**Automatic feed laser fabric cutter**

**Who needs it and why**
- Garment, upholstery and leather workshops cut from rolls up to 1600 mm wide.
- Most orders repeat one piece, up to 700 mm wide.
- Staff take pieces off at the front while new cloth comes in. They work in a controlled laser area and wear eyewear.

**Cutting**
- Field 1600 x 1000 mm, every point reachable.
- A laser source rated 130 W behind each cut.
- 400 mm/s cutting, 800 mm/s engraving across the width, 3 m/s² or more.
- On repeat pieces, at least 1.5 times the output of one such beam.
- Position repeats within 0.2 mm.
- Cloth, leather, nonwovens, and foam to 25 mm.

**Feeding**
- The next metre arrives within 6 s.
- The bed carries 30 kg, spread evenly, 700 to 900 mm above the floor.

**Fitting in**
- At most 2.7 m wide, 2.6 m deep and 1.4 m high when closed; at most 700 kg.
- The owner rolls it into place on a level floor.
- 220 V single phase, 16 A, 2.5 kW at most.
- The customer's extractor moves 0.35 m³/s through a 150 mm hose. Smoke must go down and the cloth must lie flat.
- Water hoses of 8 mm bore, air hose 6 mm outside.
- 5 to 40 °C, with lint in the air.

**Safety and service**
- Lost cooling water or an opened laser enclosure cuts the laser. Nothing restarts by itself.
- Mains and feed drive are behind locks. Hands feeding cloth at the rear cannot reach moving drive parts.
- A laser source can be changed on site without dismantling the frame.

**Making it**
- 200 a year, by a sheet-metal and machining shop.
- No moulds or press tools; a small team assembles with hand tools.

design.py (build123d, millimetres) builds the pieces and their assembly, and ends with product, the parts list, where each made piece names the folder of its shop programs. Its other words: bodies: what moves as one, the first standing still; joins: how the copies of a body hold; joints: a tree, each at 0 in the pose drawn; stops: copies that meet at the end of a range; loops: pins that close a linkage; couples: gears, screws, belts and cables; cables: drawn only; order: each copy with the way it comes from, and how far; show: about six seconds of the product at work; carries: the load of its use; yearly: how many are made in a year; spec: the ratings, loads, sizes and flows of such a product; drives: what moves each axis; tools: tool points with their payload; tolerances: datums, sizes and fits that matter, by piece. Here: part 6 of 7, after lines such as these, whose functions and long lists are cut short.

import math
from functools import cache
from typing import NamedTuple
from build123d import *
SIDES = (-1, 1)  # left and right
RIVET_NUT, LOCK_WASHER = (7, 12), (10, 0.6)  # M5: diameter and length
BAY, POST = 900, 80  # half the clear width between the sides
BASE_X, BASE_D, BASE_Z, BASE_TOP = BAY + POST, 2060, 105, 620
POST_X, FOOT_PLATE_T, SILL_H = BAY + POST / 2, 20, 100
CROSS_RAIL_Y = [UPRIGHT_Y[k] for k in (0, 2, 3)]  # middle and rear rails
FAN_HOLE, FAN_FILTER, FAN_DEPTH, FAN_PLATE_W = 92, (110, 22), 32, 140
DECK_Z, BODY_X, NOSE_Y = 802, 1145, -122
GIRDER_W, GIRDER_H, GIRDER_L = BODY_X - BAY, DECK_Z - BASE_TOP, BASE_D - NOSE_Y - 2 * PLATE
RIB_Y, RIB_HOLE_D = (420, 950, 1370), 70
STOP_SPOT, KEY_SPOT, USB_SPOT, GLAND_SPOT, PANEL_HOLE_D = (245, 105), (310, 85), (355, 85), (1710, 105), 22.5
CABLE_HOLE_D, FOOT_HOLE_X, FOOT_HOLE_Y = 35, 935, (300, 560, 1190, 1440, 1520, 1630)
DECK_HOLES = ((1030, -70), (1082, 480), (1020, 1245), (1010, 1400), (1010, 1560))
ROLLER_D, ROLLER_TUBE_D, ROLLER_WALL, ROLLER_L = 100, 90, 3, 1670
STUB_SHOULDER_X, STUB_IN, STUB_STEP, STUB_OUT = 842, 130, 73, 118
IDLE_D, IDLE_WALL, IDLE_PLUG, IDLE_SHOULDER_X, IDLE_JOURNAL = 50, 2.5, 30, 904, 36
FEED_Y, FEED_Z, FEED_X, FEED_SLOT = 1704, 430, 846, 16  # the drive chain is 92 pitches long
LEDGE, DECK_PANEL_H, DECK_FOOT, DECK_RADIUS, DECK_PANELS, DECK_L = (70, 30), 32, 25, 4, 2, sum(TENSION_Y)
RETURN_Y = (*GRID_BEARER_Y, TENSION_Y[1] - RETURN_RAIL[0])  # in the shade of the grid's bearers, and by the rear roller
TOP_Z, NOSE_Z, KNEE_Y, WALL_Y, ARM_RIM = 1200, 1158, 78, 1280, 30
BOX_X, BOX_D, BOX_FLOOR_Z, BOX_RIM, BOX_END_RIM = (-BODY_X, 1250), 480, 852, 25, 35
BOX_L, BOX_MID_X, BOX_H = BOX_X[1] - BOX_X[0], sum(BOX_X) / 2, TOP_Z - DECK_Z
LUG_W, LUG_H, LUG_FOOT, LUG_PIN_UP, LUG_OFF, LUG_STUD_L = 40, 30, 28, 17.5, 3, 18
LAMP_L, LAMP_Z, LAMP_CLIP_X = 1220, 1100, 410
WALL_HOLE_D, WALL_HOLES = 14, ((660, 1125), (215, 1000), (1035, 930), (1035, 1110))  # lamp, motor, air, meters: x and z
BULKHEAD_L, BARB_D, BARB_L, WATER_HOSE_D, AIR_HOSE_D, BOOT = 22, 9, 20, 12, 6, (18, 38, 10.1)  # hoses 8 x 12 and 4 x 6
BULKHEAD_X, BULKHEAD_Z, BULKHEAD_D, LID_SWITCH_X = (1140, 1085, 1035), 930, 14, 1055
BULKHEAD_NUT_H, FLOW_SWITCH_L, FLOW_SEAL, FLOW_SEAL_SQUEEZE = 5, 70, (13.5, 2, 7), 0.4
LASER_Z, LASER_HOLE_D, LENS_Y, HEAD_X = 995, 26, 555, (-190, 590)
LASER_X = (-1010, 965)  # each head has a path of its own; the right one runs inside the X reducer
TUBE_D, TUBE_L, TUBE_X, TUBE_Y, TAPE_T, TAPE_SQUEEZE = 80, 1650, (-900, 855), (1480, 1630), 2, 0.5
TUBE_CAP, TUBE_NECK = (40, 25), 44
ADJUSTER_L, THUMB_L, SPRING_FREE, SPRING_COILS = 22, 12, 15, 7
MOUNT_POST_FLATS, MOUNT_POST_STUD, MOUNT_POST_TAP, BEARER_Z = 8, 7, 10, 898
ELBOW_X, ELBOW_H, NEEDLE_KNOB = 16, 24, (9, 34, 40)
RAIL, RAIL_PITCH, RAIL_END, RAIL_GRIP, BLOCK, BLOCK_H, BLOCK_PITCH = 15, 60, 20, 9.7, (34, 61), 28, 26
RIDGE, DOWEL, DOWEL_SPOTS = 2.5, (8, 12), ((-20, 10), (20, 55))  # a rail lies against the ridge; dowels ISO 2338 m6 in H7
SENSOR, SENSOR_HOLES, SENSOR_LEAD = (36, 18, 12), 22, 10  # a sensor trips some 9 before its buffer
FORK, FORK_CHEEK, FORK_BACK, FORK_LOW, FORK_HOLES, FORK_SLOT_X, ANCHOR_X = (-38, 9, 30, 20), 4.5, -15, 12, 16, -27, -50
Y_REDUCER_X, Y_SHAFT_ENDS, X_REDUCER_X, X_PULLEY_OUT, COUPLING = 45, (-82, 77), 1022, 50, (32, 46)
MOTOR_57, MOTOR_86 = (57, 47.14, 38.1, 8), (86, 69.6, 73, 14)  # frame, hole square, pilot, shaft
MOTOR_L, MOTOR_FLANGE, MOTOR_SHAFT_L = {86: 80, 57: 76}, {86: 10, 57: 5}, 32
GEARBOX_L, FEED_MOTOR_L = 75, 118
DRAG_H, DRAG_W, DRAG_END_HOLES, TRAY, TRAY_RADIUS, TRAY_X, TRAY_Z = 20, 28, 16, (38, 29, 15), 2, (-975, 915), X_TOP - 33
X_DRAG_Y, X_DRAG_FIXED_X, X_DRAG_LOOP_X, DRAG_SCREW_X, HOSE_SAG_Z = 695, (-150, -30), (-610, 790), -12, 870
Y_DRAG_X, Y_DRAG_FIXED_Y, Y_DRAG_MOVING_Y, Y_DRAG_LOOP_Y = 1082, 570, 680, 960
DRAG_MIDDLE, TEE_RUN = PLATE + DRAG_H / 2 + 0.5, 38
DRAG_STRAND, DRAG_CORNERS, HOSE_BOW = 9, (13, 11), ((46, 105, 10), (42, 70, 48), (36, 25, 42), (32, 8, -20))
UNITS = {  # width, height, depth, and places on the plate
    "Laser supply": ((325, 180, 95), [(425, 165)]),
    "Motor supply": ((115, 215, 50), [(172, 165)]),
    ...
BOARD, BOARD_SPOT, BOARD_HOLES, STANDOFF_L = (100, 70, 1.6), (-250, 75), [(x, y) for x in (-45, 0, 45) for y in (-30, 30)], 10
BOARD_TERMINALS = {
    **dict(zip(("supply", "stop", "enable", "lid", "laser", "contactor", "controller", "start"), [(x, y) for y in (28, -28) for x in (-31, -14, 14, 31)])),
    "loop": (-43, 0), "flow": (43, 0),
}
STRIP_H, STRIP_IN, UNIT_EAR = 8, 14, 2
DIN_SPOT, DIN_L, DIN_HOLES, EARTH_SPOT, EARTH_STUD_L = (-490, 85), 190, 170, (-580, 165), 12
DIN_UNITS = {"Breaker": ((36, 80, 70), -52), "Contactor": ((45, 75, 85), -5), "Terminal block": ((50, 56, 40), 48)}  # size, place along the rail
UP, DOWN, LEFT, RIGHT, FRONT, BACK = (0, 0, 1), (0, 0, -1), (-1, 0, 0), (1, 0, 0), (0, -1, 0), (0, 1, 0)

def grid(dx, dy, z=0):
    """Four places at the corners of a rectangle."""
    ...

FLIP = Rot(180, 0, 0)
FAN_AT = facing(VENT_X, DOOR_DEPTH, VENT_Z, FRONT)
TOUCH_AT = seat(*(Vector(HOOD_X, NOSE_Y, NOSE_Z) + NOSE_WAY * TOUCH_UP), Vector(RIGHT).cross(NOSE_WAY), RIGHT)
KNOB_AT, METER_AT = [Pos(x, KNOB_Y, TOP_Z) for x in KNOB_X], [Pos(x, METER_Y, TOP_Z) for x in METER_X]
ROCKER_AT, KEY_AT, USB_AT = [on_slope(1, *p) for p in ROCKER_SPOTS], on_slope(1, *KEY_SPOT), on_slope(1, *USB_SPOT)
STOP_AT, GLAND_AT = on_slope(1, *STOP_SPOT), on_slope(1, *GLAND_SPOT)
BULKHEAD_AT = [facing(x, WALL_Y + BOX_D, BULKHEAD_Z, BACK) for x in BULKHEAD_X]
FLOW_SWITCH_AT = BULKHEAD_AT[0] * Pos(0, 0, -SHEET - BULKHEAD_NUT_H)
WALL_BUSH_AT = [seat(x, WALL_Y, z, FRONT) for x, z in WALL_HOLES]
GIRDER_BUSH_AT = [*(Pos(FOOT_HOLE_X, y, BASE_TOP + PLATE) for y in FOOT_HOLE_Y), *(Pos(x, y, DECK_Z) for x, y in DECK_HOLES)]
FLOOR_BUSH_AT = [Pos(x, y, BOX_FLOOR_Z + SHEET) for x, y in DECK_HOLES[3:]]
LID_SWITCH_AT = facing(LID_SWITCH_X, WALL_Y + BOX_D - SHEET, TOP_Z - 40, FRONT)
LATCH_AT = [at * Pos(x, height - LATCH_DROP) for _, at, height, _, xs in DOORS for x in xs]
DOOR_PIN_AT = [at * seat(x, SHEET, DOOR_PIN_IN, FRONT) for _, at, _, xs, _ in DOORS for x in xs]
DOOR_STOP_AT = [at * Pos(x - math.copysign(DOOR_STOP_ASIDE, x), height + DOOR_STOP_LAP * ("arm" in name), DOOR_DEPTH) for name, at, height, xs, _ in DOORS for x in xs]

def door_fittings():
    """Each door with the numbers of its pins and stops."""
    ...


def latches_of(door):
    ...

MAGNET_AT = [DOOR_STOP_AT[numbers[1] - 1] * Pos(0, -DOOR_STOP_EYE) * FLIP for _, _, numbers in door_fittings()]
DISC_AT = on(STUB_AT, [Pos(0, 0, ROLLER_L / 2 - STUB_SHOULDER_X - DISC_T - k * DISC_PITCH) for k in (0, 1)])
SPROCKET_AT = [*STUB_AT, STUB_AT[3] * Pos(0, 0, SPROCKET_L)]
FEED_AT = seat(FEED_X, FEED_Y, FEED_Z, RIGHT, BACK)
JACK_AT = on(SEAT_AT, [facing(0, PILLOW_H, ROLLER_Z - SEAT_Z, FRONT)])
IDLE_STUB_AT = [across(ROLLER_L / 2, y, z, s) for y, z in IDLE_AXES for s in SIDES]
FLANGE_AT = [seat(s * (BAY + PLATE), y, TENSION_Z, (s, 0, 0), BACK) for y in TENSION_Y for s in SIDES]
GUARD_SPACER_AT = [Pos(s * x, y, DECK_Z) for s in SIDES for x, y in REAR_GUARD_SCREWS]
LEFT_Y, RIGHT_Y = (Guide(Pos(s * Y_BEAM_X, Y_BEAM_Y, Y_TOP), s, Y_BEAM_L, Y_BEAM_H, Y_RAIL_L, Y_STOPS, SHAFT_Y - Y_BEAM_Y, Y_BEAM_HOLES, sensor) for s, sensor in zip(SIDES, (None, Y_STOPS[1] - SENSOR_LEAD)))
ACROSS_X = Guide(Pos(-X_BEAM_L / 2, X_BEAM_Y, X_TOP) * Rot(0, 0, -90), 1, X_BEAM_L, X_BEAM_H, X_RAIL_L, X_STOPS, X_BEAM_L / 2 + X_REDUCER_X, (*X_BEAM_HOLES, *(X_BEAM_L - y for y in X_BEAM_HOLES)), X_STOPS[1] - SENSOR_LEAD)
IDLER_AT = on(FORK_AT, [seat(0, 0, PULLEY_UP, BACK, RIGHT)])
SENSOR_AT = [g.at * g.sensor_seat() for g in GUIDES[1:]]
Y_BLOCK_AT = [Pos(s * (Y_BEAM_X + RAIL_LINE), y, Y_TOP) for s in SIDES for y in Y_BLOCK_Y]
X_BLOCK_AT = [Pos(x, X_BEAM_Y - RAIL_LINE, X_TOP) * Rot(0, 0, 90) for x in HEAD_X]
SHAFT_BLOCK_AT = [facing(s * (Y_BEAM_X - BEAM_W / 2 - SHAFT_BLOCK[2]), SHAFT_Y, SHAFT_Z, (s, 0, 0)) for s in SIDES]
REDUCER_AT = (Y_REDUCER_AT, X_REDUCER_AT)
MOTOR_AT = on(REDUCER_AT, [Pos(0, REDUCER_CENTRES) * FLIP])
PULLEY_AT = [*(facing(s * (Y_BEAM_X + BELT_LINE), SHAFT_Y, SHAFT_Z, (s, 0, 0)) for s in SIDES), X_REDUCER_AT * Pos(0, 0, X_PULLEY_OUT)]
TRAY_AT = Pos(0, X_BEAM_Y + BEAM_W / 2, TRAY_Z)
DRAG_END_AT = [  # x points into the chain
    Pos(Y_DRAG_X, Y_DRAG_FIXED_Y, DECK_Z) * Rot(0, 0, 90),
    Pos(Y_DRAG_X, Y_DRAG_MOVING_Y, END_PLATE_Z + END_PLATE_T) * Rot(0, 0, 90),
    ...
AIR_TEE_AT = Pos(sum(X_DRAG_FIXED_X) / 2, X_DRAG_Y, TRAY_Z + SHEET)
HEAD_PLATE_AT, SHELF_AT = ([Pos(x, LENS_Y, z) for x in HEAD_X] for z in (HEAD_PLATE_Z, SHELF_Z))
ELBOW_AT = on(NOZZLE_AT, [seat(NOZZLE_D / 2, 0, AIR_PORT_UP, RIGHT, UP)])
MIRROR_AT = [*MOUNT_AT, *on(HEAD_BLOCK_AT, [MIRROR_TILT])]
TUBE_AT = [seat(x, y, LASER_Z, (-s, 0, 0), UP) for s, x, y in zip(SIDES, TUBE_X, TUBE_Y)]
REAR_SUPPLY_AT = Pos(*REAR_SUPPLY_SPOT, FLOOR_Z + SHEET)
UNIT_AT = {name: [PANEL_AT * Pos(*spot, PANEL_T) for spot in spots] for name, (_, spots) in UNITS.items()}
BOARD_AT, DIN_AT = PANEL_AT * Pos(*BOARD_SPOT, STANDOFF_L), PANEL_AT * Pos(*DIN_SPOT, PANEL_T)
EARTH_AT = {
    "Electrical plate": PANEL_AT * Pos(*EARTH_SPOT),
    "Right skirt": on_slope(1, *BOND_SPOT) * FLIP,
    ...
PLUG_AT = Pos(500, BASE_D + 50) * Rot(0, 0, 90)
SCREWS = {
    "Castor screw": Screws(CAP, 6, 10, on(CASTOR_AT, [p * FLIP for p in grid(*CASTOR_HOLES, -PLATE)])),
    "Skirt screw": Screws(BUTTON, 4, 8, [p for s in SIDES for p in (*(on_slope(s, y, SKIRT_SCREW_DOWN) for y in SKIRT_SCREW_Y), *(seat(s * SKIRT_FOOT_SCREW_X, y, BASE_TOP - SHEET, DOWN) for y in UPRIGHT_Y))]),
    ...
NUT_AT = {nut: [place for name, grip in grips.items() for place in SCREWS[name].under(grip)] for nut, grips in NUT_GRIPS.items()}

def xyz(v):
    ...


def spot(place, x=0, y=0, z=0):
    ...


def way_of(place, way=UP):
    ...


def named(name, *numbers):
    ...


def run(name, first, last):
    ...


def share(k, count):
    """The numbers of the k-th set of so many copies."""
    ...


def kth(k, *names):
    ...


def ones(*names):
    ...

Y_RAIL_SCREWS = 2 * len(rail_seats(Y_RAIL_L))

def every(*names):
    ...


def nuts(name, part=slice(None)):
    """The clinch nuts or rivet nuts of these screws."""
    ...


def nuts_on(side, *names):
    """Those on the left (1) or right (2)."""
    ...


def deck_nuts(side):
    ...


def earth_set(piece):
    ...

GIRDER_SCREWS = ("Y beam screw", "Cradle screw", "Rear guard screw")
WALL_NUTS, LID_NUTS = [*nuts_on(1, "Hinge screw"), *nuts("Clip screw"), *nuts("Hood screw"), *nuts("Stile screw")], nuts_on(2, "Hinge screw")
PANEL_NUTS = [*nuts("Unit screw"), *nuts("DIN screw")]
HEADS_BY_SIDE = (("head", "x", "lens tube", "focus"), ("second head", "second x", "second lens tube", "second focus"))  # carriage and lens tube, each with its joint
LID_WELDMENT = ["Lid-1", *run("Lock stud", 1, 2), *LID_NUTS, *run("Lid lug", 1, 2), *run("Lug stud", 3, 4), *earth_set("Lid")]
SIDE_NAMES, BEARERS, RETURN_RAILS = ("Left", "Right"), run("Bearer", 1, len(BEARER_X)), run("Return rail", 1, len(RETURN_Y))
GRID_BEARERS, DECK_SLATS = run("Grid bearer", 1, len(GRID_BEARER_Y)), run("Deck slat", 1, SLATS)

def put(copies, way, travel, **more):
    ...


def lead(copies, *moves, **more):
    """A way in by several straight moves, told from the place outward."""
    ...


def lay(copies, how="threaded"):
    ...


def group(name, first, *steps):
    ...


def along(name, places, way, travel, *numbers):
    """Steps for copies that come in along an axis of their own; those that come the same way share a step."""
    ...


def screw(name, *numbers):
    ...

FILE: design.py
def set_nuts(copies):
    """Clinch nuts are pressed in from behind their sheet; rivet nuts go in from the screw's side."""
    numbers = {nut: [int(copy.split("-")[1]) for copy in copies if copy.startswith(nut)] for nut in NUT_AT}
    return [step for nut, these in numbers.items() if these for step in along(nut, NUT_AT[nut], *((DOWN, RIVET_NUT[1] + 2) if nut == "Rivet nut" else (UP, 4)), *these)]


def earth(piece):
    (stud, washer, nut), out = earth_set(piece), way_of(EARTH_AT[piece])
    return [put(stud, -out, EARTH_STUD_L + 2), put(washer, out, EARTH_STUD_L), put(nut, out, EARTH_STUD_L)]


def build_lug(name, k, stud):
    return group(f"{name} {k}", f"{name}-{k}", put(f"Lug stud-{stud}", LEFT, LUG_STUD_L + 2))


def build_girder(k, side, s):
    return [
        group(
            f"{side} girder", f"{side} girder-1",
            put(f"Rib-{3 * k - 1}", FRONT, 1080), put(f"Rib-{3 * k - 2}", FRONT, 550), put(f"Rib-{3 * k}", BACK, 700),
            *(put(named(name, n), way, 150) for name in ("Notch liner", "Bearing seat", "Cheek") for n, way in ((k, FRONT), (k + 2, BACK))),
            put(f"{side} ledge-1", (-s, 0, 0), 20), *set_nuts([*deck_nuts(k), *nuts_on(k, *GIRDER_SCREWS)]),
        ),
        put(f"@{side} girder", UP, 20),
    ]


def build_slide(n):
    """A pillow block on its slide, with the jack stud run in until it meets the block's foot."""
    return group(
        f"slide {n}", f"Bearing slide-{n}",
        put([f"Pillow block-{n}", f"Pillow insert-{n}"], way_of(JACK_AT[n - 1]), 10), *screw("Pillow screw", 2 * n - 1, 2 * n),
        *along("Jack stud", JACK_AT, DOWN, 8, n), *along("Jack nut", JACK_AT, DOWN, 45, n),
    )


def build_roller(k, way, *sprockets):
    ends = (2 * k - 1, 2 * k)
    return [
        *(group(f"stub {n}", f"Roller stub-{n}", *along("Roller disc", DISC_AT, DOWN, STUB_IN, 2 * n - 1), *along("Roller disc", DISC_AT, DOWN, 20, 2 * n)) for n in ends),
        *(build_slide(n) for n in ends),
        group(
            f"roller {k}", f"Roller tube-{k}",
            put(f"@stub {ends[0]}", LEFT, STUB_IN), put(f"@stub {ends[1]}", RIGHT, STUB_IN), put(f"Roller cover-{k}", RIGHT, ROLLER_L + 130),
            put(named("Key", *ends), UP, 10),
            *(step for n in sprockets for step in along("Sprocket", SPROCKET_AT, UP, STUB_OUT + 2, n)), *screw("Sprocket screw", *sprockets),
            *(put(f"@slide {n}", (s, 0, 0), 45) for s, n in zip(SIDES, ends)), *screw("Insert screw", *ends),
        ),
        lead(f"@roller {k}", Vector(way) * 36, (0, 0, 110)), *screw("Slide screw", *range(4 * k - 3, 4 * k + 1)),
    ]


def build_idle_roller(k):
    return group(f"idle roller {k}", f"Idle tube-{k}", *along("Idle stub", IDLE_STUB_AT, UP, IDLE_PLUG + 2, 2 * k - 1, 2 * k))


def fit_beam(k, guide, beam_copy, rail, blocks, rail_screws):
    """The rail with its blocks, the buffers and the idler of guide k."""
    ends, seats = (2 * k - 1, 2 * k), SCREWS["Rail screw"].seats
    covered = [n for n in rail_screws if any((seats[n - 1].position - p.position).length < BLOCK[1] * 0.7 for p in (*Y_BLOCK_AT, *X_BLOCK_AT))]
    return [
        group(f"idler {k}", f"Idler fork-{k}", put([f"Idler-{k}", f"Idler core-{k}"], UP, 22), *along("Idler pin", IDLER_AT, UP, FORK[2] + 2, k)),
        group(
            f"beam {k}", beam_copy,
            put([rail, *blocks], UP, 10), *screw("Rail screw", *(n for n in rail_screws if n not in covered)),
            put(named("Rail screw", *covered), UP, 40, aside={copy: xyz(way_of(guide.at, FRONT) * 160) for copy in blocks}),
            *(put([f"Buffer-{n}", f"Buffer bush-{n}"], UP, 8) for n in ends), *screw("Buffer screw", *ends),
            put([f"Idler anchor-{k}"], UP, 10), *screw("Anchor screw", *ends), put(f"@idler {k}", UP, 22), *screw("Fork screw", *ends), *screw("Tension screw", k),
        ),
    ]


def build_reducer(k, axis, *more):
    place, rings = REDUCER_AT[k - 1], [[f"Inner ring-{n}", f"Outer ring-{n}"] for n in (2 * k - 1, 2 * k)]
    out, back = way_of(place), way_of(place, DOWN)
    return [
        group(f"{axis} spindle", f"{axis} reducer shaft-1", put(rings[0], back, 90), put(rings[1], out, 60), put(f"Cartridge-{k}", out, 80)),
        group(f"{axis} motor", [f"{axis} motor-1", f"{axis} rotor-1"], put(f"{axis} motor pulley-1", back, 30), *screw("Pulley screw", k + 5)),
        group(
            f"{axis} reducer", f"{axis} reducer plate-1",
            put(f"@{axis} spindle", out, 85), *screw("Cartridge screw", 3 * k - 2, 3 * k - 1, 3 * k),
            put(f"@{axis} motor", out, 36), *screw(f"{axis} motor screw"), put(run(f"{axis} motor washer", 1, 4), back, 12), put(run(f"{axis} motor nut", 1, 4), back, 12),
            put(f"Reducer wheel-{k}", back, 75), *screw("Pulley screw", k + 3), lay(f"Reducer belt-{k}"), *more,
        ),
    ]


def build_mirror(k, block_copy, plate):
    out, three, two = way_of(MIRROR_AT[k - 1]), (3 * k - 2, 3 * k - 1, 3 * k), (2 * k - 1, 2 * k)
    return [
        group(f"mirror plate {k}", plate, put(f"Mirror-{k}", out, 10), put(f"Mirror ring-{k}", out, 8), put(named("Adjuster nut", *three), out, 5), put(named("Adjuster", *three), out, ADJUSTER_L + 2)),
        group(f"mirror {k}", block_copy, put(f"@mirror plate {k}", out, 10), put(named("Mirror spring", *two), out, 5), *screw("Spring screw", *two)),
    ]


def mount_mirror(k, travel):
    return [*build_mirror(k, f"Mirror bracket-{k}", f"Mirror plate-{k}"), put(f"@mirror {k}", UP, travel), *screw("Bracket screw", *share(k, 2))]


def fit_head(k):
    return [
        *build_mirror(k + 4, f"Head block-{k}", f"Head mirror plate-{k}"),
        group(f"lens tube {k}", f"Lens tube-{k}", put(f"Lens-{k}", DOWN, 18), put(f"Lens ring-{k}", DOWN, 16), put(f"Nozzle-{k}", DOWN, 8), *along("Air elbow", ELBOW_AT, UP, 8, k)),
        group(f"optics {k}", f"Head shelf-{k}", put(f"@mirror {k + 4}", UP, 10), *screw("Mirror block screw", *share(k, 2)), put(f"Sleeve-{k}", DOWN, 10), *screw("Sleeve screw", *share(k, 3))),
        group(
            f"head {k}", f"Head plate-{k}",
            put(f"Head upright-{k}", FRONT, 10), *screw("Upright screw", *share(k, 2)), put(f"@optics {k}", FRONT, 10), *screw("Shelf screw", *share(k, 2)),
            put(f"@lens tube {k}", DOWN, 40), put(f"Thumb screw-{k}", FRONT, 8), put(f"Chain end-{2 * k + 2}", UP, 10), *screw("Chain end screw", *share(k + 2, 2)),
        ),
        put(f"Belt jaw-{k + 2}", BACK, 35), put(f"Belt pad-{k + 2}", UP, 10), put(f"@head {k}", UP, 180), *screw("X block screw", *share(k, 4)), *screw("X jaw screw", *share(k, 4)),
        put(f"Carriage bracket-{k}", UP, 20), *screw("Carriage screw", *share(k, 4)),
    ]


def fit_tube(k):
    two = share(k, 2)
    return [
        *(group(f"saddle {n}", f"Saddle foot-{n}", put(f"Tube saddle-{n}", RIGHT, 10), *screw("Saddle screw", *share(n, 2))) for n in two),
        put([f"@saddle {n}" for n in two], UP, 350), *screw("Saddle foot screw", *share(k, 4)),
        group(f"laser tube {k}", [*kth(k, "Tube jacket", "Tube bore"), *named("Tube cap", *two)], lay(named("Tube tape", *two), "wound"), put(f"Anode boot-{k}", DOWN, 18)),
        put(f"@laser tube {k}", UP, 250), put(named("Saddle cap", *two), UP, 210), *screw("Saddle cap screw", *share(k, 4)),
    ]


def build_arm(k, side, s, *more):
    inward, stops = (-s, 0, 0), next(numbers for door, _, numbers in door_fittings() if door.startswith(side))
    return [
        group(
            f"{side} arm", f"Arm side-{k}",
            put([f"{side} arm sill-1", f"Arm lintel-{k}", f"Arm stile-{k}"], inward, 10), put(named("Door stop", *stops), inward, 10), put(f"{side} hood-1", inward, 10), put(f"Arm rim-{k}", inward, 10),
            *set_nuts(nuts_on(k, "Arm screw")), *more,
        ),
        put(f"@{side} arm", (s, 0, 0), 260),
    ]


def hang_door(door, at, numbers):
    """The door is stood on its pins, leaning out, and pushed shut."""
    out, name = way_of(at, DOWN), f"{door[:-2]} {door[-1]}"
    return [
        group(name, door, *along("Door pin", DOOR_PIN_AT, DOWN, 10, *numbers), *along("Latch", LATCH_AT, UP, 25, *latches_of(door))),
        put(f"@{name}", out + Vector(UP), 15, turn={"at": xyz(at.position), "axis": xyz(way_of(at, LEFT)), "angle": 18}),
    ]


SLOPE_OUT, LID_LIFTED = way_of(STOP_AT), {copy: [0, 0, 2 * BOX_H] for copy in LID_WELDMENT}
ORDER = [
    # base weldment
    {"put": ["Side sill-1"]}, put("Post-1", FRONT, 20), put("Post-2", BACK, 20), put(run("Cross rail", 1, 3), RIGHT, 20),
    put("Side sill-2", RIGHT, 20), put(run("Post", 3, 4), RIGHT, 20), put(run("Mullion", 1, 4), UP, 20),
    put([*run("Foot plate", 1, 4), *run("Castor pad", 1, 4)], DOWN, 20),
    group("floor", "Floor-1", *earth("Floor"), *set_nuts(nuts("Supply screw"))), put("@floor", UP, 440), put(run("Cross rail", 4, 6), UP, 110),
    put(["Funnel front-1", "Funnel rear-1"], UP, 460), put(run("Drawer guide", 1, 2), UP, 460), put(run("Funnel slope", 1, 2), UP, 330),
    put("Short duct-1", BACK, 20), put("Duct stay-1", UP, 20), put("Long duct-1", LEFT, 300), put("Feed plate-1", RIGHT, 20), put("Fan plate-1", FRONT, 40),
    put("Cabinet roof-1", UP, 20), put(RETURN_RAILS, UP, 40), *set_nuts(nuts("Strip screw")),
    *(group(f"tab {k}", f"Panel tab-{k}", *set_nuts([nut])) for k, nut in enumerate(nuts("Tab screw"), 1)), put(["@tab 1", "@tab 2"], DOWN, 20), put(["@tab 3", "@tab 4"], UP, 20),
    *build_girder(1, "Left", -1), *build_girder(2, "Right", 1),
    put("Baffle-1", FRONT, 160), lead("Baffle-2", (0, 60, 0), (0, 0, 150)),
    *along("Door stop", DOOR_STOP_AT, DOWN, 40, *(n for door, _, numbers in door_fittings() if "arm" not in door for n in numbers)),
    *(step for k in range(1, 5) for step in (
        group(f"foot {k}", [f"Foot-{k}", f"Foot rubber-{k}"], put(f"Foot nut-{k}", UP, 50)),
        put(f"@foot {k}", DOWN, 35), put(kth(k, "Castor plate", "Castor fork", "Castor wheel"), DOWN, 10),
    )),
    *(lead(f"Castor screw-{k}", (0, 0, -12), (math.copysign(60, at.position.X) * math.copysign(1, abs(at.position.X) - POST_X), 0, 0)) for k, at in enumerate(SCREWS["Castor screw"].seats, 1)),
    *along("Girder bush", GIRDER_BUSH_AT, UP, 8),
    # electrical plate
    group(
        "electrics", "Electrical plate-1",
        put(run("Standoff", 1, len(BOARD_HOLES)), LEFT, 14), *set_nuts(PANEL_NUTS), *earth("Electrical plate"),
        put([*(c for name, (_, spots) in UNITS.items() for c in run(name, 1, len(spots))), "DIN rail-1"], RIGHT, 20), *screw("Unit screw"), *screw("DIN screw"),
        put("Interlock board-1", RIGHT, 20), *screw("Board screw"),
    ),
    lead("@electrics", (8, 0, 0), (0, -1320, 0)), *screw("Tab screw"), put(ones(*DIN_UNITS), RIGHT, 260), put("Scrap drawer-1", FRONT, 1320), put("Fan-1", FRONT, 60),
    lead("Laser supply-2", (0, 0, 30), (480, 0, 0)), lead(every("Supply screw"), (0, 0, 130), (480, 0, 0)),
    # conveyor
    put(run("Wear strip", 1, len(RETURN_Y)), UP, 20), *screw("Strip screw"),
    lead(ones("Feed motor", "Feed rotor", "Feed output"), (-45, 0, 0), (0, 0, -60), (0, 450, 0)), *screw("Feed screw"), put("Feed sprocket-1", RIGHT, 26), *screw("Sprocket screw", 6),
    *(step for k in (1, 2) for step in (build_idle_roller(k), put(f"@idle roller {k}", LEFT, 2100))),
    *(step for k, at in enumerate(FLANGE_AT, 1) for step in (
        put([f"Flange bearing-{k}", f"Flange insert-{k}"], way_of(at), GIRDER_W + 5),
        *(lead(f"Flange bolt-{n}", way_of(at) * -110, way_of(at, LEFT if n % 2 else RIGHT) * 15, (0, 0, 160)) for n in (2 * k - 1, 2 * k)), put(run("Flange nut", 2 * k - 1, 2 * k), way_of(at), GIRDER_W),
        lead(f"Insert screw-{k + 4}", way_of(SCREWS["Insert screw"].seats[k + 3]) * 8, way_of(at) * GIRDER_W),
    )),
    group("grid", "Grid edge-1", put(GRID_BEARERS, DOWN, 10), put(["Grid edge-2", *DECK_SLATS], UP, 10), put("Deck nose-1", DOWN, 40)),
    put("@grid", UP, 90), *screw("Grid screw"), put(run("Deck panel", 1, DECK_PANELS), UP, 40), *screw("Deck screw"),
    *build_roller(1, FRONT, 1, 2), *build_roller(2, BACK, 3, 4, 5),
    lay(run("Edge chain", 1, 2)), lay("Mesh-1"), lay("Drive chain-1"),
    put(run("Guard spacer", 1, len(GUARD_SPACER_AT)), UP, 10), put(ones("Left rear guard", "Right rear guard"), UP, 210), *screw("Rear guard screw"),
    put(run("Cradle", 1, 2), UP, 10), *screw("Cradle screw"), build_idle_roller(3), put("@idle roller 3", UP, 65),
    # tube box
    group("box front", "Box front-1", *set_nuts(WALL_NUTS)), *(build_lug("Floor lug", k, k) for k in (1, 2)),
    group(
        "box", "Box floor-1",
        *earth("Box floor"), put(["@Floor lug 1", "@Floor lug 2"], UP, 10), put(run("Box foot", 1, 2), DOWN, 10), *set_nuts(nuts("Box screw")),
        put("@box front", FRONT, 40), put("Wall doubler-1", BACK, 10), put(BEARERS, BACK, 10), put("Box rear-1", BACK, 60),
        lead(run("Lid rest", 1, 3), (0, -30, 0), (0, 0, 60)), put("Box end-1", LEFT, 40), put("Box end-2", RIGHT, 40),
    ),
    put("@box", UP, 60), *screw("Box screw"), *along("Wall bush", WALL_BUSH_AT, UP, 8), *along("Floor bush", FLOOR_BUSH_AT, UP, 8),
    # Y guides and their drive
    *fit_beam(1, LEFT_Y, "Left Y beam-1", "Y rail-1", run("Y block", 1, 2), range(1, Y_RAIL_SCREWS // 2 + 1)),
    *fit_beam(2, RIGHT_Y, "Right Y beam-1", "Y rail-2", run("Y block", 3, 4), range(Y_RAIL_SCREWS // 2 + 1, Y_RAIL_SCREWS + 1)),
    put(["@beam 1", "@beam 2"], UP, 20), *screw("Y beam screw"), *set_nuts(nuts("Shaft block screw")), put("Home sensor-1", RIGHT, 10), *screw("Sensor screw", 1, 2),
    *(group(f"guard {k}", f"Chain guard-{k}", put(f"Bridge post-{k}", UP, 10)) for k in (1, 2)), lead(["@guard 1", "@guard 2"], (0, 0, 12), (0, -100, 0), (0, 0, 100)), *screw("Guard screw"),
    group("bridge", "Cloth bridge-1", *set_nuts(nuts("Bridge screw"))), put("@bridge", UP, 60), *screw("Bridge screw"),
    *(step for k, s in enumerate(SIDES, 1) for step in (
        group(f"shaft block {k}", f"Shaft block-{k}", put([f"Inner ring-{k + 4}", f"Outer ring-{k + 4}"], (s, 0, 0), 10)),
        put(f"@shaft block {k}", (-s, 0, 0), 10),
    )),
    *screw("Shaft block screw"),
    *build_reducer(1, "Y", put("Coupling-1", LEFT, 25), put("Coupling-2", RIGHT, 25)), put("@Y reducer", FRONT, 40), lead(every("Y reducer screw"), (0, 80, 0), (0, 0, BOX_H)),
    put("Left half shaft-1", LEFT, 1020), put("Right half shaft-1", RIGHT, 940), *screw("Coupling screw"),
    *along("Shaft spacer", SHAFT_BLOCK_AT, UP, 36), *along("Drive pulley", PULLEY_AT, UP, 32, 1, 2), *screw("Pulley screw", 1, 2), lay(run("Y belt", 1, 2)),
    # gantry
    *build_reducer(2, "X", put("Drive pulley-3", FRONT, 32), *screw("Pulley screw", 3)),
    group("right end", "Right end plate-1", put("@X reducer", UP, 10), *screw("X reducer screw")),
    put("Belt jaw-1", RIGHT, 35), put("Belt jaw-2", LEFT, 35), put(run("Belt pad", 1, 2), UP, 10),
    put(["Left end plate-1", "@right end"], UP, 20), *screw("Y block screw"), *screw("Y jaw screw"), put(run("Dowel", 1, 4), UP, DOWEL[1]),
    *fit_beam(3, ACROSS_X, "X beam-1", "X rail-1", run("X block", 1, 2), range(Y_RAIL_SCREWS + 1, len(SCREWS["Rail screw"].seats) + 1)),
    put("@beam 3", UP, 20), *screw("X beam screw"), put(["Home sensor-2", "Sticker-1"], FRONT, 10), *screw("Sensor screw", 3, 4),
    *set_nuts(nuts("Tray screw")), group("tray", "Chain tray-1", *set_nuts(nuts("Tray end screw")), put("Air tee-1", UP, 25), put("Bulkhead nut-4", DOWN, 25)), put("@tray", BACK, 10), *screw("Tray screw"),
    put(named("Chain end", 1, 2, 3, 5), UP, 10), *screw("Chain end screw", 1, 2, 3, 4), *screw("Tray end screw"), lay("X belt-1"),
    # heads and light paths
    *fit_head(1), *fit_head(2),
    put(run("Short mirror post", 1, 4), UP, 10), *mount_mirror(3, 20), *mount_mirror(4, 20),
    put(run("Long mirror post", 1, 4), UP, 320), *mount_mirror(1, 300), *mount_mirror(2, 300),
    *fit_tube(1), *fit_tube(2),
    put(ones("Water outlet", "Water inlet", "Air inlet"), BACK, 45), lead(run("Bulkhead nut", 1, 3), (0, -60, 0), (0, 0, 300)),
    group("flow switch", "Flow switch-1", put("Flow seal-1", BACK, 20)), lead("@flow switch", (0, -50, 0), (0, 0, 300)),
    *(put(kth(k, "Lock barrel", "Lock plug"), BACK, 40) for k in (1, 2)), put(run("Lock nut", 1, 2), FRONT, 40),
    put("Lid switch-1", FRONT, 40), *screw("Switch screw"), put(run("Lamp clip", 1, 2), FRONT, 10), *screw("Clip screw"), put("Lamp-1", FRONT, 15),
    # covers
    *build_arm(1, "Left", -1, put("Name plate-1", FRONT, 5)),
    *build_arm(
        2, "Right", 1,
        *earth("Right hood"), put("Warning plate-1", FRONT, 5), put(ones("Touch panel", "Touch screen"), way_of(TOUCH_AT), 32),
        put([*run("Meter", 1, 2), *run("Current knob", 1, 2)], UP, 32), put(run("Knob nut", 1, 2), DOWN, 32),
    ),
    *screw("Arm screw"), *screw("Hood screw"), put(every("Stile screw"), FRONT, 120),
    *(build_lug("Lid lug", k, k + 2) for k in (1, 2)),
    group("lid", "Lid-1", *set_nuts(LID_NUTS), *earth("Lid"), put(run("Lock stud", 1, 2), BACK, 14), put(["@Lid lug 1", "@Lid lug 2"], DOWN, 10)), put("@lid", UP, 30),
    *(lead(run(name, 1, 2), (0, -12, 0), (0, 0, 100), aside=LID_LIFTED) for name in ("Lock cam", "Lock screw")),
    *(lead(copies, (24, 0, 0), (0, 0, BOX_H), aside=LID_LIFTED) for copies in (*([f"Gas spring rod-{k}", f"Gas spring tube-{k}"] for k in (1, 2)), run("Lug nut", 1, 4))),
    *(put([f"Fixed leaf-{k}", f"Lid leaf-{k}"], UP, 10) for k in (1, 2, 3)), *screw("Hinge screw"),
    *along("Door magnet", MAGNET_AT, UP, 40), *(step for fittings in door_fittings() for step in hang_door(*fittings)),
    group(
        "right skirt", "Right skirt-1",
        *earth("Right skirt"),
        put([*run("Rocker", 1, 4), *ones("Enable switch", "Data socket", "Stop button", "Gland")], SLOPE_OUT, 38), put([*run("Panel nut", 1, 3), "Gland nut-1"], -SLOPE_OUT, 38),
    ),
    put("Left skirt-1", (-SLOPE_OUT.X, 0, SLOPE_OUT.Z), 20), put("@right skirt", SLOPE_OUT, 45), *screw("Skirt screw"), put("Mains plug-1", UP, 10),
]

# Electrics
#   220 V, 16 A: cord > breaker > filter > terminal block, with earth to the studs of plate, frame, skirt, tube box, lid and right arm; from there the logic supply, the lamp by rocker 1, and the contactor.
#   220 V switched by the contactor, 11 A: both laser supplies (900 W each) and the motor supply.
#   48 V, 10.5 A, motor supply: three drivers of 7.2 A peak, with 1 mm2 cores to the feed motor (5 A), the Y motor (4.2 A) and, by the Y chain, the X motor (3.5 A).
#   24 V, 3.2 A, logic supply: controller, touch panel, interlock board (fuse 1 A), cabinet fan; the controller feeds both home sensors.
#   28 kV, 30 mA, each laser supply: its tube's anode by a lead of its own; the cathode returns through that tube's milliammeter, and the knob before the meter sets the current.
#   The stop button, the enable switch, the lid switch and the flow switch lie in series with the contactor's coil: each takes the mains off the drives and the laser supplies.
#   The water runs through both tubes in series, so one flow switch guards both.
#   The coil pulls in only while the enable switch is turned on to its sprung start position, and the board's relay K2 then holds it: after any trip it stays off until it is started again.
#   K2's second contact is the controller's protection input: when it opens, the job is aborted, and the axes must be homed before the next is started from the touch panel.
#   Rocker 2 feeds the board's relay K1 from the coil; K1 closes the enable loops of both laser supplies.
#   Controller: step and direction to each driver, pulse width to each laser supply; inputs from K2, from the home sensors and from rockers 3 and 4, which jog the conveyor.
#   All leads rise through the foot of the right girder, under the funnel's slope or the cabinet's roof and outside the chains; the 28 kV leads have bushes of their own.
#   The axes run open loop, with no brakes or encoders. Chiller, blower and air pump stand apart: their hoses end at the bulkheads and the duct.
#   The suction box is closed up to the deck, so a blower of 0.35 m3/s holds about 70 Pa under a covered bed.

BEND, LANE_X, TRUNK_Z, GIRDER_RUN_Z = 3.2, 874, 486, 668  # bend radius in diameters; first cable lane, trunk height beside the plate, and height inside the girder
POWER, SIGNAL, HOSE, EARTH, HIGH_VOLTAGE = "black rubber", "grey plastic", "white plastic", "#9bb52a plastic", "#c4202a plastic"


def cable(d, finish, *route):
    """Straight runs with a bend at each corner; a name in the route is the body that carries what follows."""
    body, corners = "frame", []
    for item in route:
        if isinstance(item, str):
            body = item
        else:
            corners.append((body, Vector(item)))
    ways = [(b - a).normalized() for (_, a), (_, b) in zip(corners, corners[1:])]
    through = [(*corners[0], ways[0])]
    for (body, corner), before, after in zip(corners[1:], ways, ways[1:]):
        reach = BEND * d * math.tan(math.radians(before.get_angle(after)) / 2)
        through += [(body, corner - before * reach, before), (body, corner + after * reach, after)] if reach > 0.1 else [(body, corner, after)]
    through.append((*corners[-1], ways[-1]))
    return {"d": d, "finish": finish, "through": [[body, xyz(p), xyz(way)] for body, p, way in through]}


def terminal(unit, x, row, copy=0):
    """A screw on the upper (1) or lower (-1) strip of a unit on the electrical plate."""
    if unit in DIN_UNITS:
        (_, h, d), place = DIN_UNITS[unit]
        return spot(DIN_AT, place + x, row * (h / 2 - 8), d - 20)
    _, h, d = UNITS[unit][0]
    return spot(UNIT_AT[unit][copy], x, row * (h / 2 - STRIP_IN), d + STRIP_H)


def rear_terminal(x, row, up):
    """A screw on the second laser supply, and a point above it."""
    _, h, d = UNITS["Laser supply"][0]
    return [spot(REAR_SUPPLY_AT, x, row * (h / 2 - STRIP_IN), d + STRIP_H + z) for z in (0, up)]


def on_board(name):
    return spot(BOARD_AT, *BOARD_TERMINALS[name], BOARD[2])


def on_stud(piece, beyond=0):
    return spot(EARTH_AT[piece], z=EARTH_STUD_L + beyond)


def to_trunk(start, lane, level):
    x = LANE_X + 7 * lane
    return [start, (x, start.Y, start.Z), (x, start.Y, TRUNK_Z + 7 * level)]


def link(d, finish, start, end, lane):
    """From one terminal on the plate to another, over the units' fronts."""
    x = LANE_X + 7 * lane
    return cable(d, finish, start, (x, start.Y, start.Z), (x, end.Y, end.Z), end)


def to_rear_supply(d, finish, start, lane, x, up):
    end, above = rear_terminal(x, -1, up)
    return cable(d, finish, start, *((LANE_X + 7 * lane, p.Y, p.Z) for p in (start, above)), above, end)


PORTS = [(0, 0), (11, 0), (-11, 0), (0, 11), (0, -11), (8, 8), (-8, 8), (8, -8), (-8, -8)]  # places side by side in a cable hole


def to_girder(start, hole, port, level):
    """From a terminal along the trunk, and up through a hole in the right girder's foot."""
    dx, dy = PORTS[port]
    x, y, run_in = FOOT_HOLE_X + dx, FOOT_HOLE_Y[hole] + dy, to_trunk(start, 1 + round(dx / 11), level)
    lane, _, trunk = run_in[-1]
    low = [*run_in, (lane, y, trunk), (x, y, trunk)] if abs(start.Y - y) > 50 else [start, (x, start.Y, start.Z), (x, y, trunk + 60)]
    return [*low, (x, y, GIRDER_RUN_Z + dy)]


def from_rear_supply(x, up, port, level):
    end, above = rear_terminal(x, 1, up)
    return [end, *to_girder(above, 2, port, level)]


def up_deck(hole, port, low, high):
    (x, y), (dx, dy) = DECK_HOLES[hole], PORTS[port]
    return [(x + dx, y + dy, low), (x + dx, y + dy, high)]


def into(place, depth, x=0, y=0, run_up=36):
    """Into the back of a fitting."""
    return [spot(place, x, y, -depth - run_up), spot(place, x, y, -depth)]


def to_skirt(place, depth, y, x=0):
    last = into(place, depth, x)
    return [(last[0].X, y, last[0].Z), *last]


def to_nose(port):
    """Forward through the girder and up inside the nose, clear above the gantry."""
    low = up_deck(0, port, GIRDER_RUN_Z + 10, TOP_Z - 95)
    return [(low[0][0] - 45, low[0][1] + 40, GIRDER_RUN_Z + PORTS[port][1]), *low]


DRAG_BODIES = ("frame", "gantry", "gantry", "head", "gantry", "second head")  # of the chains' ends


def chain_point(end, x, y=0):
    return spot(DRAG_END_AT[end], x, y, DRAG_MIDDLE)


def drag_loop(fixed, reach, y=0, inner=-20):
    """Through a drag chain: from its fixed end out to its bend, and back to its moving end."""
    out, back = chain_point(fixed, reach, y), chain_point(fixed + 1, 0, y)
    return [chain_point(fixed, inner, y), out, (out.X, out.Y, back.Z), DRAG_BODIES[fixed + 1], chain_point(fixed + 1, inner, y)]


def drag_chain(fixed, reach):
    (parent, child), strands = DRAG_BODIES[fixed:fixed + 2], []
    way, up, radius = way_of(DRAG_END_AT[fixed], RIGHT), Vector(UP), (chain_point(fixed + 1, 0).Z - chain_point(fixed, 0).Z) / 2
    for y, out, _ in (corner.position for corner in grid(*DRAG_CORNERS)):
        centre, r = chain_point(fixed, reach - radius, y) + up * radius, radius + out
        through = [
            (parent, chain_point(fixed, 10, y) - up * out, way), (parent, centre - up * r, way), (parent, centre + way * r, up), (parent, centre + up * r, -way),
            (child, chain_point(fixed + 1, 10, y) + up * out, -way),
        ]
        strands.append({"d": DRAG_STRAND, "finish": "black plastic", "through": [[body, xyz(p), xyz(w)] for body, p, w in through]})
    return strands

def head_hose(k):
    """From the tee through a drag chain, and in a bow past the carriage down to the nozzle."""
    s, plate, socket = SIDES[k], HEAD_PLATE_AT[k], AIR_SOCKETS[k]
    return cable(
        AIR_HOSE_D, HOSE, "gantry", spot(AIR_TEE_AT, s * TEE_RUN / 2, 0, DRAG_MIDDLE), *drag_loop(2 * k + 2, X_LOOPS[k]), chain_point(2 * k + 3, -62),
        *(spot(plate, -s * x, y, z) for x, y, z in HOSE_BOW), HEADS_BY_SIDE[k][2], shifted(socket, z=30), socket,
    )


Y_LOOP, X_LOOPS = Y_DRAG_LOOP_Y - Y_DRAG_FIXED_Y, [abs(loop - fixed) for fixed, loop in zip(X_DRAG_FIXED_X, X_DRAG_LOOP_X)]
CORD_WAY = [(BAY - 60, PLUG_AT.position.Y, 15), (BAY - 60, PLUG_AT.position.Y, 600), (BASE_X + 12, PLUG_AT.position.Y, 600), (BASE_X + 12, GLAND_SPOT[0] + 170, 605), (BASE_X + 40, GLAND_SPOT[0] + 90, 590), (BASE_X + 110, GLAND_SPOT[0] + 40, 550)]
RIB_WAY = (BAY + POST, BASE_TOP + GIRDER_H / 2)
LAMP_HOLE, MOTOR_HOLE, AIR_HOLE, METER_WAY = [Vector(x, WALL_Y, z) for x, z in WALL_HOLES]
Y_PLUG, X_PLUG = [spot(at, z=-MOTOR_L[m[0]] - 8) for at, m in zip(MOTOR_AT, (MOTOR_86, MOTOR_57))]
FEED_PLUG, BOX_RUN_Z = spot(FEED_AT, z=-GEARBOX_L - FEED_MOTOR_L - 8), BOX_FLOOR_Z + 40
FAN_FEED, FAN_LEAD = terminal("Logic supply", -8, -1), spot(FAN_AT, FAN_HOLE / 2, -30, 8 - FAN_DEPTH)
ANODE_FEED, REAR_ANODE_FEED, OVER_BEARERS = terminal("Laser supply", 130, 1), rear_terminal(130, 1, 45), BEARER_Z + 17
NIPPLES, ELECTRODES = [[spot(at, x, 0, z) for at in TUBE_AT for z in (TUBE_CAP[1] / 2, TUBE_L - TUBE_CAP[1] / 2)] for x in (TUBE_CAP[0], 5 - TUBE_CAP[0])]
Y_SENSOR, X_SENSOR = spot(SENSOR_AT[0], SENSOR[0] / 2, 4, SENSOR[2] / 2), spot(SENSOR_AT[1], SENSOR[0] / 2, 4, SENSOR[2] / 2)
AIR_SOCKETS, INLETS = [spot(at, ELBOW_H, 0, ELBOW_X) for at in ELBOW_AT], [spot(at, z=-BULKHEAD_L - tail) for at, tail in zip(BULKHEAD_AT, (0, BARB_L, 0))]
FLOW_TAIL, HOSE_RUN_Z = spot(FLOW_SWITCH_AT, z=-FLOW_SWITCH_L - BARB_L), LASER_Z + 110


def shifted(point, x=0, y=0, z=0):
    return Vector(point) + Vector(x, y, z)


def over(point):
    """The water hoses cross the box above the light."""
    return point.X, point.Y, HOSE_RUN_Z


def to_box(start, port, level, high):
    """Up into the tube box."""
    low = up_deck(3, port, BASE_TOP + 100, high)
    return [*to_girder(start, 3, port, level), *low]


def to_anode(start, port, anode):
    """From the bay up into the tube box, over the bearers and between the saddles, and from below into a boot."""
    y, riser = FOOT_HOLE_Y[4] + PORTS[port][1], up_deck(4, port, BASE_TOP + 100, OVER_BEARERS)
    return [(LANE_X + 7, y, start.Z), (FOOT_HOLE_X, y, start.Z), (FOOT_HOLE_X, y, GIRDER_RUN_Z), *riser, (anode.X + 150, riser[1][1], OVER_BEARERS), (anode.X, anode.Y, BOX_RUN_Z), anode]


def to_meter(k):
    """From a tube's cathode under the light, and through the right arm to its meter."""
    s, cathode, y = SIDES[k], ELECTRODES[2 * k], WALL_Y + 80 + 8 * k
    low = [(cathode.X, cathode.Y, OVER_BEARERS), (cathode.X, y, OVER_BEARERS), (LASER_X[1] + 30, y, OVER_BEARERS)]
    return cable(4, POWER, cathode, *low, shifted(METER_WAY, 3 * s, 60), shifted(METER_WAY, 3 * s, -60), *into(METER_AT[k], 22, 15))


def past_ribs(last, dx, dz):
    """Forward through the girder's ribs, from behind the last of them."""
    return [(RIB_WAY[0] + dx, y, RIB_WAY[1] + dz) for y in (last + 60, 130)]


def to_y_chain(start, port, level, y):
    x, hole_y = DECK_HOLES[1]
    entry = chain_point(0, -20, y)
    return [*to_girder(start, 1, port, level), (entry.X, hole_y, BASE_TOP + 110), (entry.X, hole_y, entry.Z), *drag_loop(0, Y_LOOP, y)]


CABLES = [
    # mains
    cable(9, POWER, spot(PLUG_AT, 0, -45, 15), *CORD_WAY, spot(GLAND_AT, z=60), spot(GLAND_AT, z=-70), *to_girder(terminal("Breaker", 0, 1), 5, 1, 3)[::-1]),
    link(7, POWER, terminal("Breaker", 0, -1), terminal("Mains filter", -8, -1), -6),
    link(7, POWER, terminal("Mains filter", 8, 1), terminal("Terminal block", -18, 1), -4),
    link(4, EARTH, terminal("Terminal block", 18, -1), on_stud("Electrical plate"), 1),
    cable(4, EARTH, terminal("Terminal block", 12, -1), shifted(terminal("Terminal block", 12, -1), 80), on_stud("Floor", 45), on_stud("Floor")),
    cable(4, EARTH, *to_box(terminal("Terminal block", 18, 1), 4, 3, BOX_RUN_Z + 20), on_stud("Box floor", 45), on_stud("Box floor")),
    cable(3, EARTH, on_stud("Box floor"), on_stud("Box floor", 70), shifted(METER_WAY, 0, 50, 3.5), shifted(METER_WAY, 0, -50, 3.5), on_stud("Right hood", 38), on_stud("Right hood")),
    cable(3, EARTH, on_stud("Box floor"), on_stud("Box floor", 150), shifted(on_stud("Lid", 60), 0, 60, -110), "lid", on_stud("Lid", 40), on_stud("Lid")),
    cable(4, EARTH, *to_girder(terminal("Terminal block", 6, -1), 1, 4, 2), *to_skirt(EARTH_AT["Right skirt"] * FLIP, EARTH_STUD_L, FOOT_HOLE_Y[1])),
    link(6, POWER, terminal("Terminal block", -6, 1), terminal("Logic supply", -25, -1), -9),
    link(7, POWER, terminal("Terminal block", -18, -1), terminal("Contactor", -12, 1), -4),
    link(7, POWER, terminal("Contactor", -12, -1), terminal("Motor supply", -35, -1), 0),
    link(7, POWER, terminal("Contactor", 0, -1), terminal("Laser supply", -130, -1), 2),
    to_rear_supply(7, POWER, terminal("Contactor", 7, -1), 3, -130, 40),
    cable(6, POWER, *to_girder(terminal("Terminal block", 6, 1), 0, 3, 0), *to_skirt(ROCKER_AT[0], 22, 200, -5)),
    cable(6, POWER, *into(ROCKER_AT[0], 22, 5)[::-1], (RIB_WAY[0], 100, RIB_WAY[1]), (RIB_WAY[0], DECK_HOLES[3][1] + 60, RIB_WAY[1]), *up_deck(3, 5, DECK_Z - 45, LAMP_HOLE.Z), shifted(LAMP_HOLE, y=50), shifted(LAMP_HOLE, y=-22), (LAMP_L / 2, WALL_Y - 20, LAMP_Z)),
    # 48 V and motors
    *(link(6, POWER, terminal("Motor supply", 30 * (k - 1), 1), terminal("Driver", 12, -1, k), 1 + k) for k in range(3)),
    cable(7, POWER, *to_trunk(terminal("Driver", -12, -1, 0), 2, 2), (LANE_X + 14, CROSS_RAIL_Y[1] + 80, TRUNK_Z + 14), (FEED_PLUG.X - 50, CROSS_RAIL_Y[1] + 80, FEED_Z), shifted(FEED_PLUG, -50), FEED_PLUG),
    cable(7, POWER, *to_box(terminal("Driver", -12, -1, 1), 0, 1, LASER_Z + 50), shifted(MOTOR_HOLE, y=60), (MOTOR_HOLE.X, Y_PLUG.Y, MOTOR_HOLE.Z), shifted(Y_PLUG, 30), Y_PLUG),
    cable(6, POWER, *to_y_chain(terminal("Driver", -12, -1, 2), 0, 0, -6), chain_point(1, -90, -6), (Y_DRAG_X + 6, X_PLUG.Y - 36, X_PLUG.Z), shifted(X_PLUG, y=-36), X_PLUG),
    # 24 V and signals
    link(5, SIGNAL, terminal("Logic supply", 25, 1), terminal("Controller", -75, 1), -10),
    link(5, SIGNAL, terminal("Logic supply", 25, -1), on_board("supply"), -10),
    link(4, SIGNAL, on_board("contactor"), terminal("Contactor", 14, -1), -7),
    link(4, SIGNAL, on_board("loop"), terminal("Laser supply", -90, -1), -1),
    to_rear_supply(4, SIGNAL, terminal("Laser supply", -80, -1), 0, -90, 55),
    link(4, SIGNAL, on_board("controller"), terminal("Controller", -20, -1), -8),
    cable(4, SIGNAL, FAN_FEED, shifted(FAN_FEED, 22), shifted(FAN_FEED, 22, z=-30), (FAN_FEED.X + 22, FAN_LEAD.Y, FAN_LEAD.Z), FAN_LEAD),
    link(4, SIGNAL, terminal("Controller", 75, 1), terminal("Laser supply", -130, 1), 0),
    to_rear_supply(4, SIGNAL, terminal("Controller", 62, 1), -1, -60, 65),
    *(link(5, SIGNAL, terminal("Controller", 30 + 20 * k, -1), terminal("Driver", 0, 1, k), -1) for k in range(3)),
    cable(4, SIGNAL, *to_girder(on_board("stop"), 0, 6, 1), *to_skirt(STOP_AT, 36, FOOT_HOLE_Y[0] - 10)),
    *(cable(4, SIGNAL, *to_girder(on_board(name), 0, port, level), *to_skirt(KEY_AT, 30, FOOT_HOLE_Y[0] - 30, x)) for name, port, level, x in (("enable", 2, 2, -3), ("start", 4, 0, 3))),
    cable(4, SIGNAL, *to_girder(on_board("laser"), 0, 5, 3), *to_skirt(ROCKER_AT[1], 22, 200)),
    *(cable(4, SIGNAL, *to_girder(terminal("Controller", -70 + 12 * k, -1), 0, 7 + k, 1), *to_skirt(ROCKER_AT[2 + k], 22, 180, 0)) for k in range(2)),
    cable(4, SIGNAL, *to_box(on_board("lid"), 1, 0, BOX_RUN_Z), (LID_SWITCH_X, DECK_HOLES[3][1], BOX_RUN_Z), spot(LID_SWITCH_AT, 0, BOX_RUN_Z - TOP_Z + 40, 50), spot(LID_SWITCH_AT, 0, -13, 50)),
    cable(4, SIGNAL, *to_box(on_board("flow"), 2, 2, BOX_RUN_Z - 20), spot(BULKHEAD_AT[0], 0, BOX_RUN_Z - 20 - BULKHEAD_Z, -45), spot(BULKHEAD_AT[0], 0, -12, -45)),
    cable(6, SIGNAL, *to_girder(terminal("Controller", -55, 1), 0, 0, 2), *to_nose(0), *into(TOUCH_AT, 30, 0, 40)),
    cable(5, SIGNAL, *to_girder(terminal("Controller", 4, 1), 1, 2, 2), (RIB_WAY[0] + 12, RIB_Y[0] + 50, RIB_WAY[1] - 14), (RIB_WAY[0] + 12, RIB_Y[0] - 25, RIB_WAY[1] - 14), *into(USB_AT, 24)),
    cable(4, SIGNAL, *to_girder(terminal("Controller", 30, 1), 2, 0, 4), *up_deck(2, 0, BASE_TOP + 100, Y_SENSOR.Z), (Y_SENSOR.X, DECK_HOLES[2][1], Y_SENSOR.Z), Y_SENSOR),
    cable(4, SIGNAL, *to_y_chain(terminal("Controller", 45, 1), 3, 3, 0), chain_point(1, X_SENSOR.Y - Y_DRAG_MOVING_Y), shifted(X_SENSOR, 160), X_SENSOR),
    cable(4, SIGNAL, *to_girder(terminal("Laser supply", -100, 1), 0, 1, 4), *to_nose(1), *into(KNOB_AT[0], 30)),
    cable(4, SIGNAL, *from_rear_supply(-100, 62, 2, 1), *past_ribs(RIB_Y[1], -14, 14), *up_deck(0, 6, DECK_Z - 50, TOP_Z - 88), *into(KNOB_AT[1], 30)),
    # laser tubes
    cable(8, HIGH_VOLTAGE, ANODE_FEED, (LANE_X + 7, ANODE_FEED.Y, ANODE_FEED.Z), *to_anode(ANODE_FEED, 4, ELECTRODES[1])),
    cable(8, HIGH_VOLTAGE, *REAR_ANODE_FEED, *to_anode(REAR_ANODE_FEED[1], 3, ELECTRODES[3])),
    to_meter(0), to_meter(1),
    cable(4, POWER, *to_girder(terminal("Laser supply", -70, 1), 2, 1, 3), *past_ribs(RIB_Y[1], 14, 14), *up_deck(0, 3, DECK_Z - 50, TOP_Z - 80), *into(METER_AT[0], 22, -15)),
    cable(4, POWER, *from_rear_supply(-70, 56, 3, 2), *past_ribs(RIB_Y[1], 0, 20), *up_deck(0, 4, DECK_Z - 50, TOP_Z - 72), *into(METER_AT[1], 22, -15)),
    # water and air
    cable(WATER_HOSE_D, HOSE, INLETS[1], shifted(INLETS[1], y=-120), (INLETS[1].X, NIPPLES[1].Y + 40, HOSE_RUN_Z), over(NIPPLES[1]), NIPPLES[1]),
    cable(WATER_HOSE_D, HOSE, NIPPLES[0], over(NIPPLES[0]), over(NIPPLES[3]), NIPPLES[3]),
    cable(WATER_HOSE_D, HOSE, NIPPLES[2], over(NIPPLES[2]), over(shifted(FLOW_TAIL, y=-80)), shifted(FLOW_TAIL, y=-80), FLOW_TAIL),
    cable(
        AIR_HOSE_D, HOSE, INLETS[2], shifted(AIR_HOLE, 0, -45), (AIR_HOLE.X, WALL_Y - 80, DECK_Z + 6), (AIR_HOLE.X, DECK_HOLES[1][1] + 30, DECK_Z + 6), chain_point(0, -60, 6), *drag_loop(0, Y_LOOP, 6),
        chain_point(1, -45, 6), (X_REDUCER_X + 12, Y_DRAG_MOVING_Y - 45, TRAY_Z + 3), (X_REDUCER_X + 12, X_DRAG_Y, TRAY_Z + 3), (TRAY_X[1] + 55, X_DRAG_Y, TRAY_Z + 4),
        *(spot(TRAY_AT, x, TRAY[0] + AIR_HOSE_D, 5) for x in (TRAY_X[1] + 15, X_DRAG_FIXED_X[1] + 130)),
        (X_DRAG_FIXED_X[1], X_DRAG_Y + 20, HOSE_SAG_Z), (AIR_TEE_AT.position.X, X_DRAG_Y, HOSE_SAG_Z), spot(AIR_TEE_AT, z=-BULKHEAD_L),
    ),
    head_hose(0), head_hose(1),
    *drag_chain(0, Y_LOOP), *drag_chain(2, X_LOOPS[0]), *drag_chain(4, X_LOOPS[1]),
]
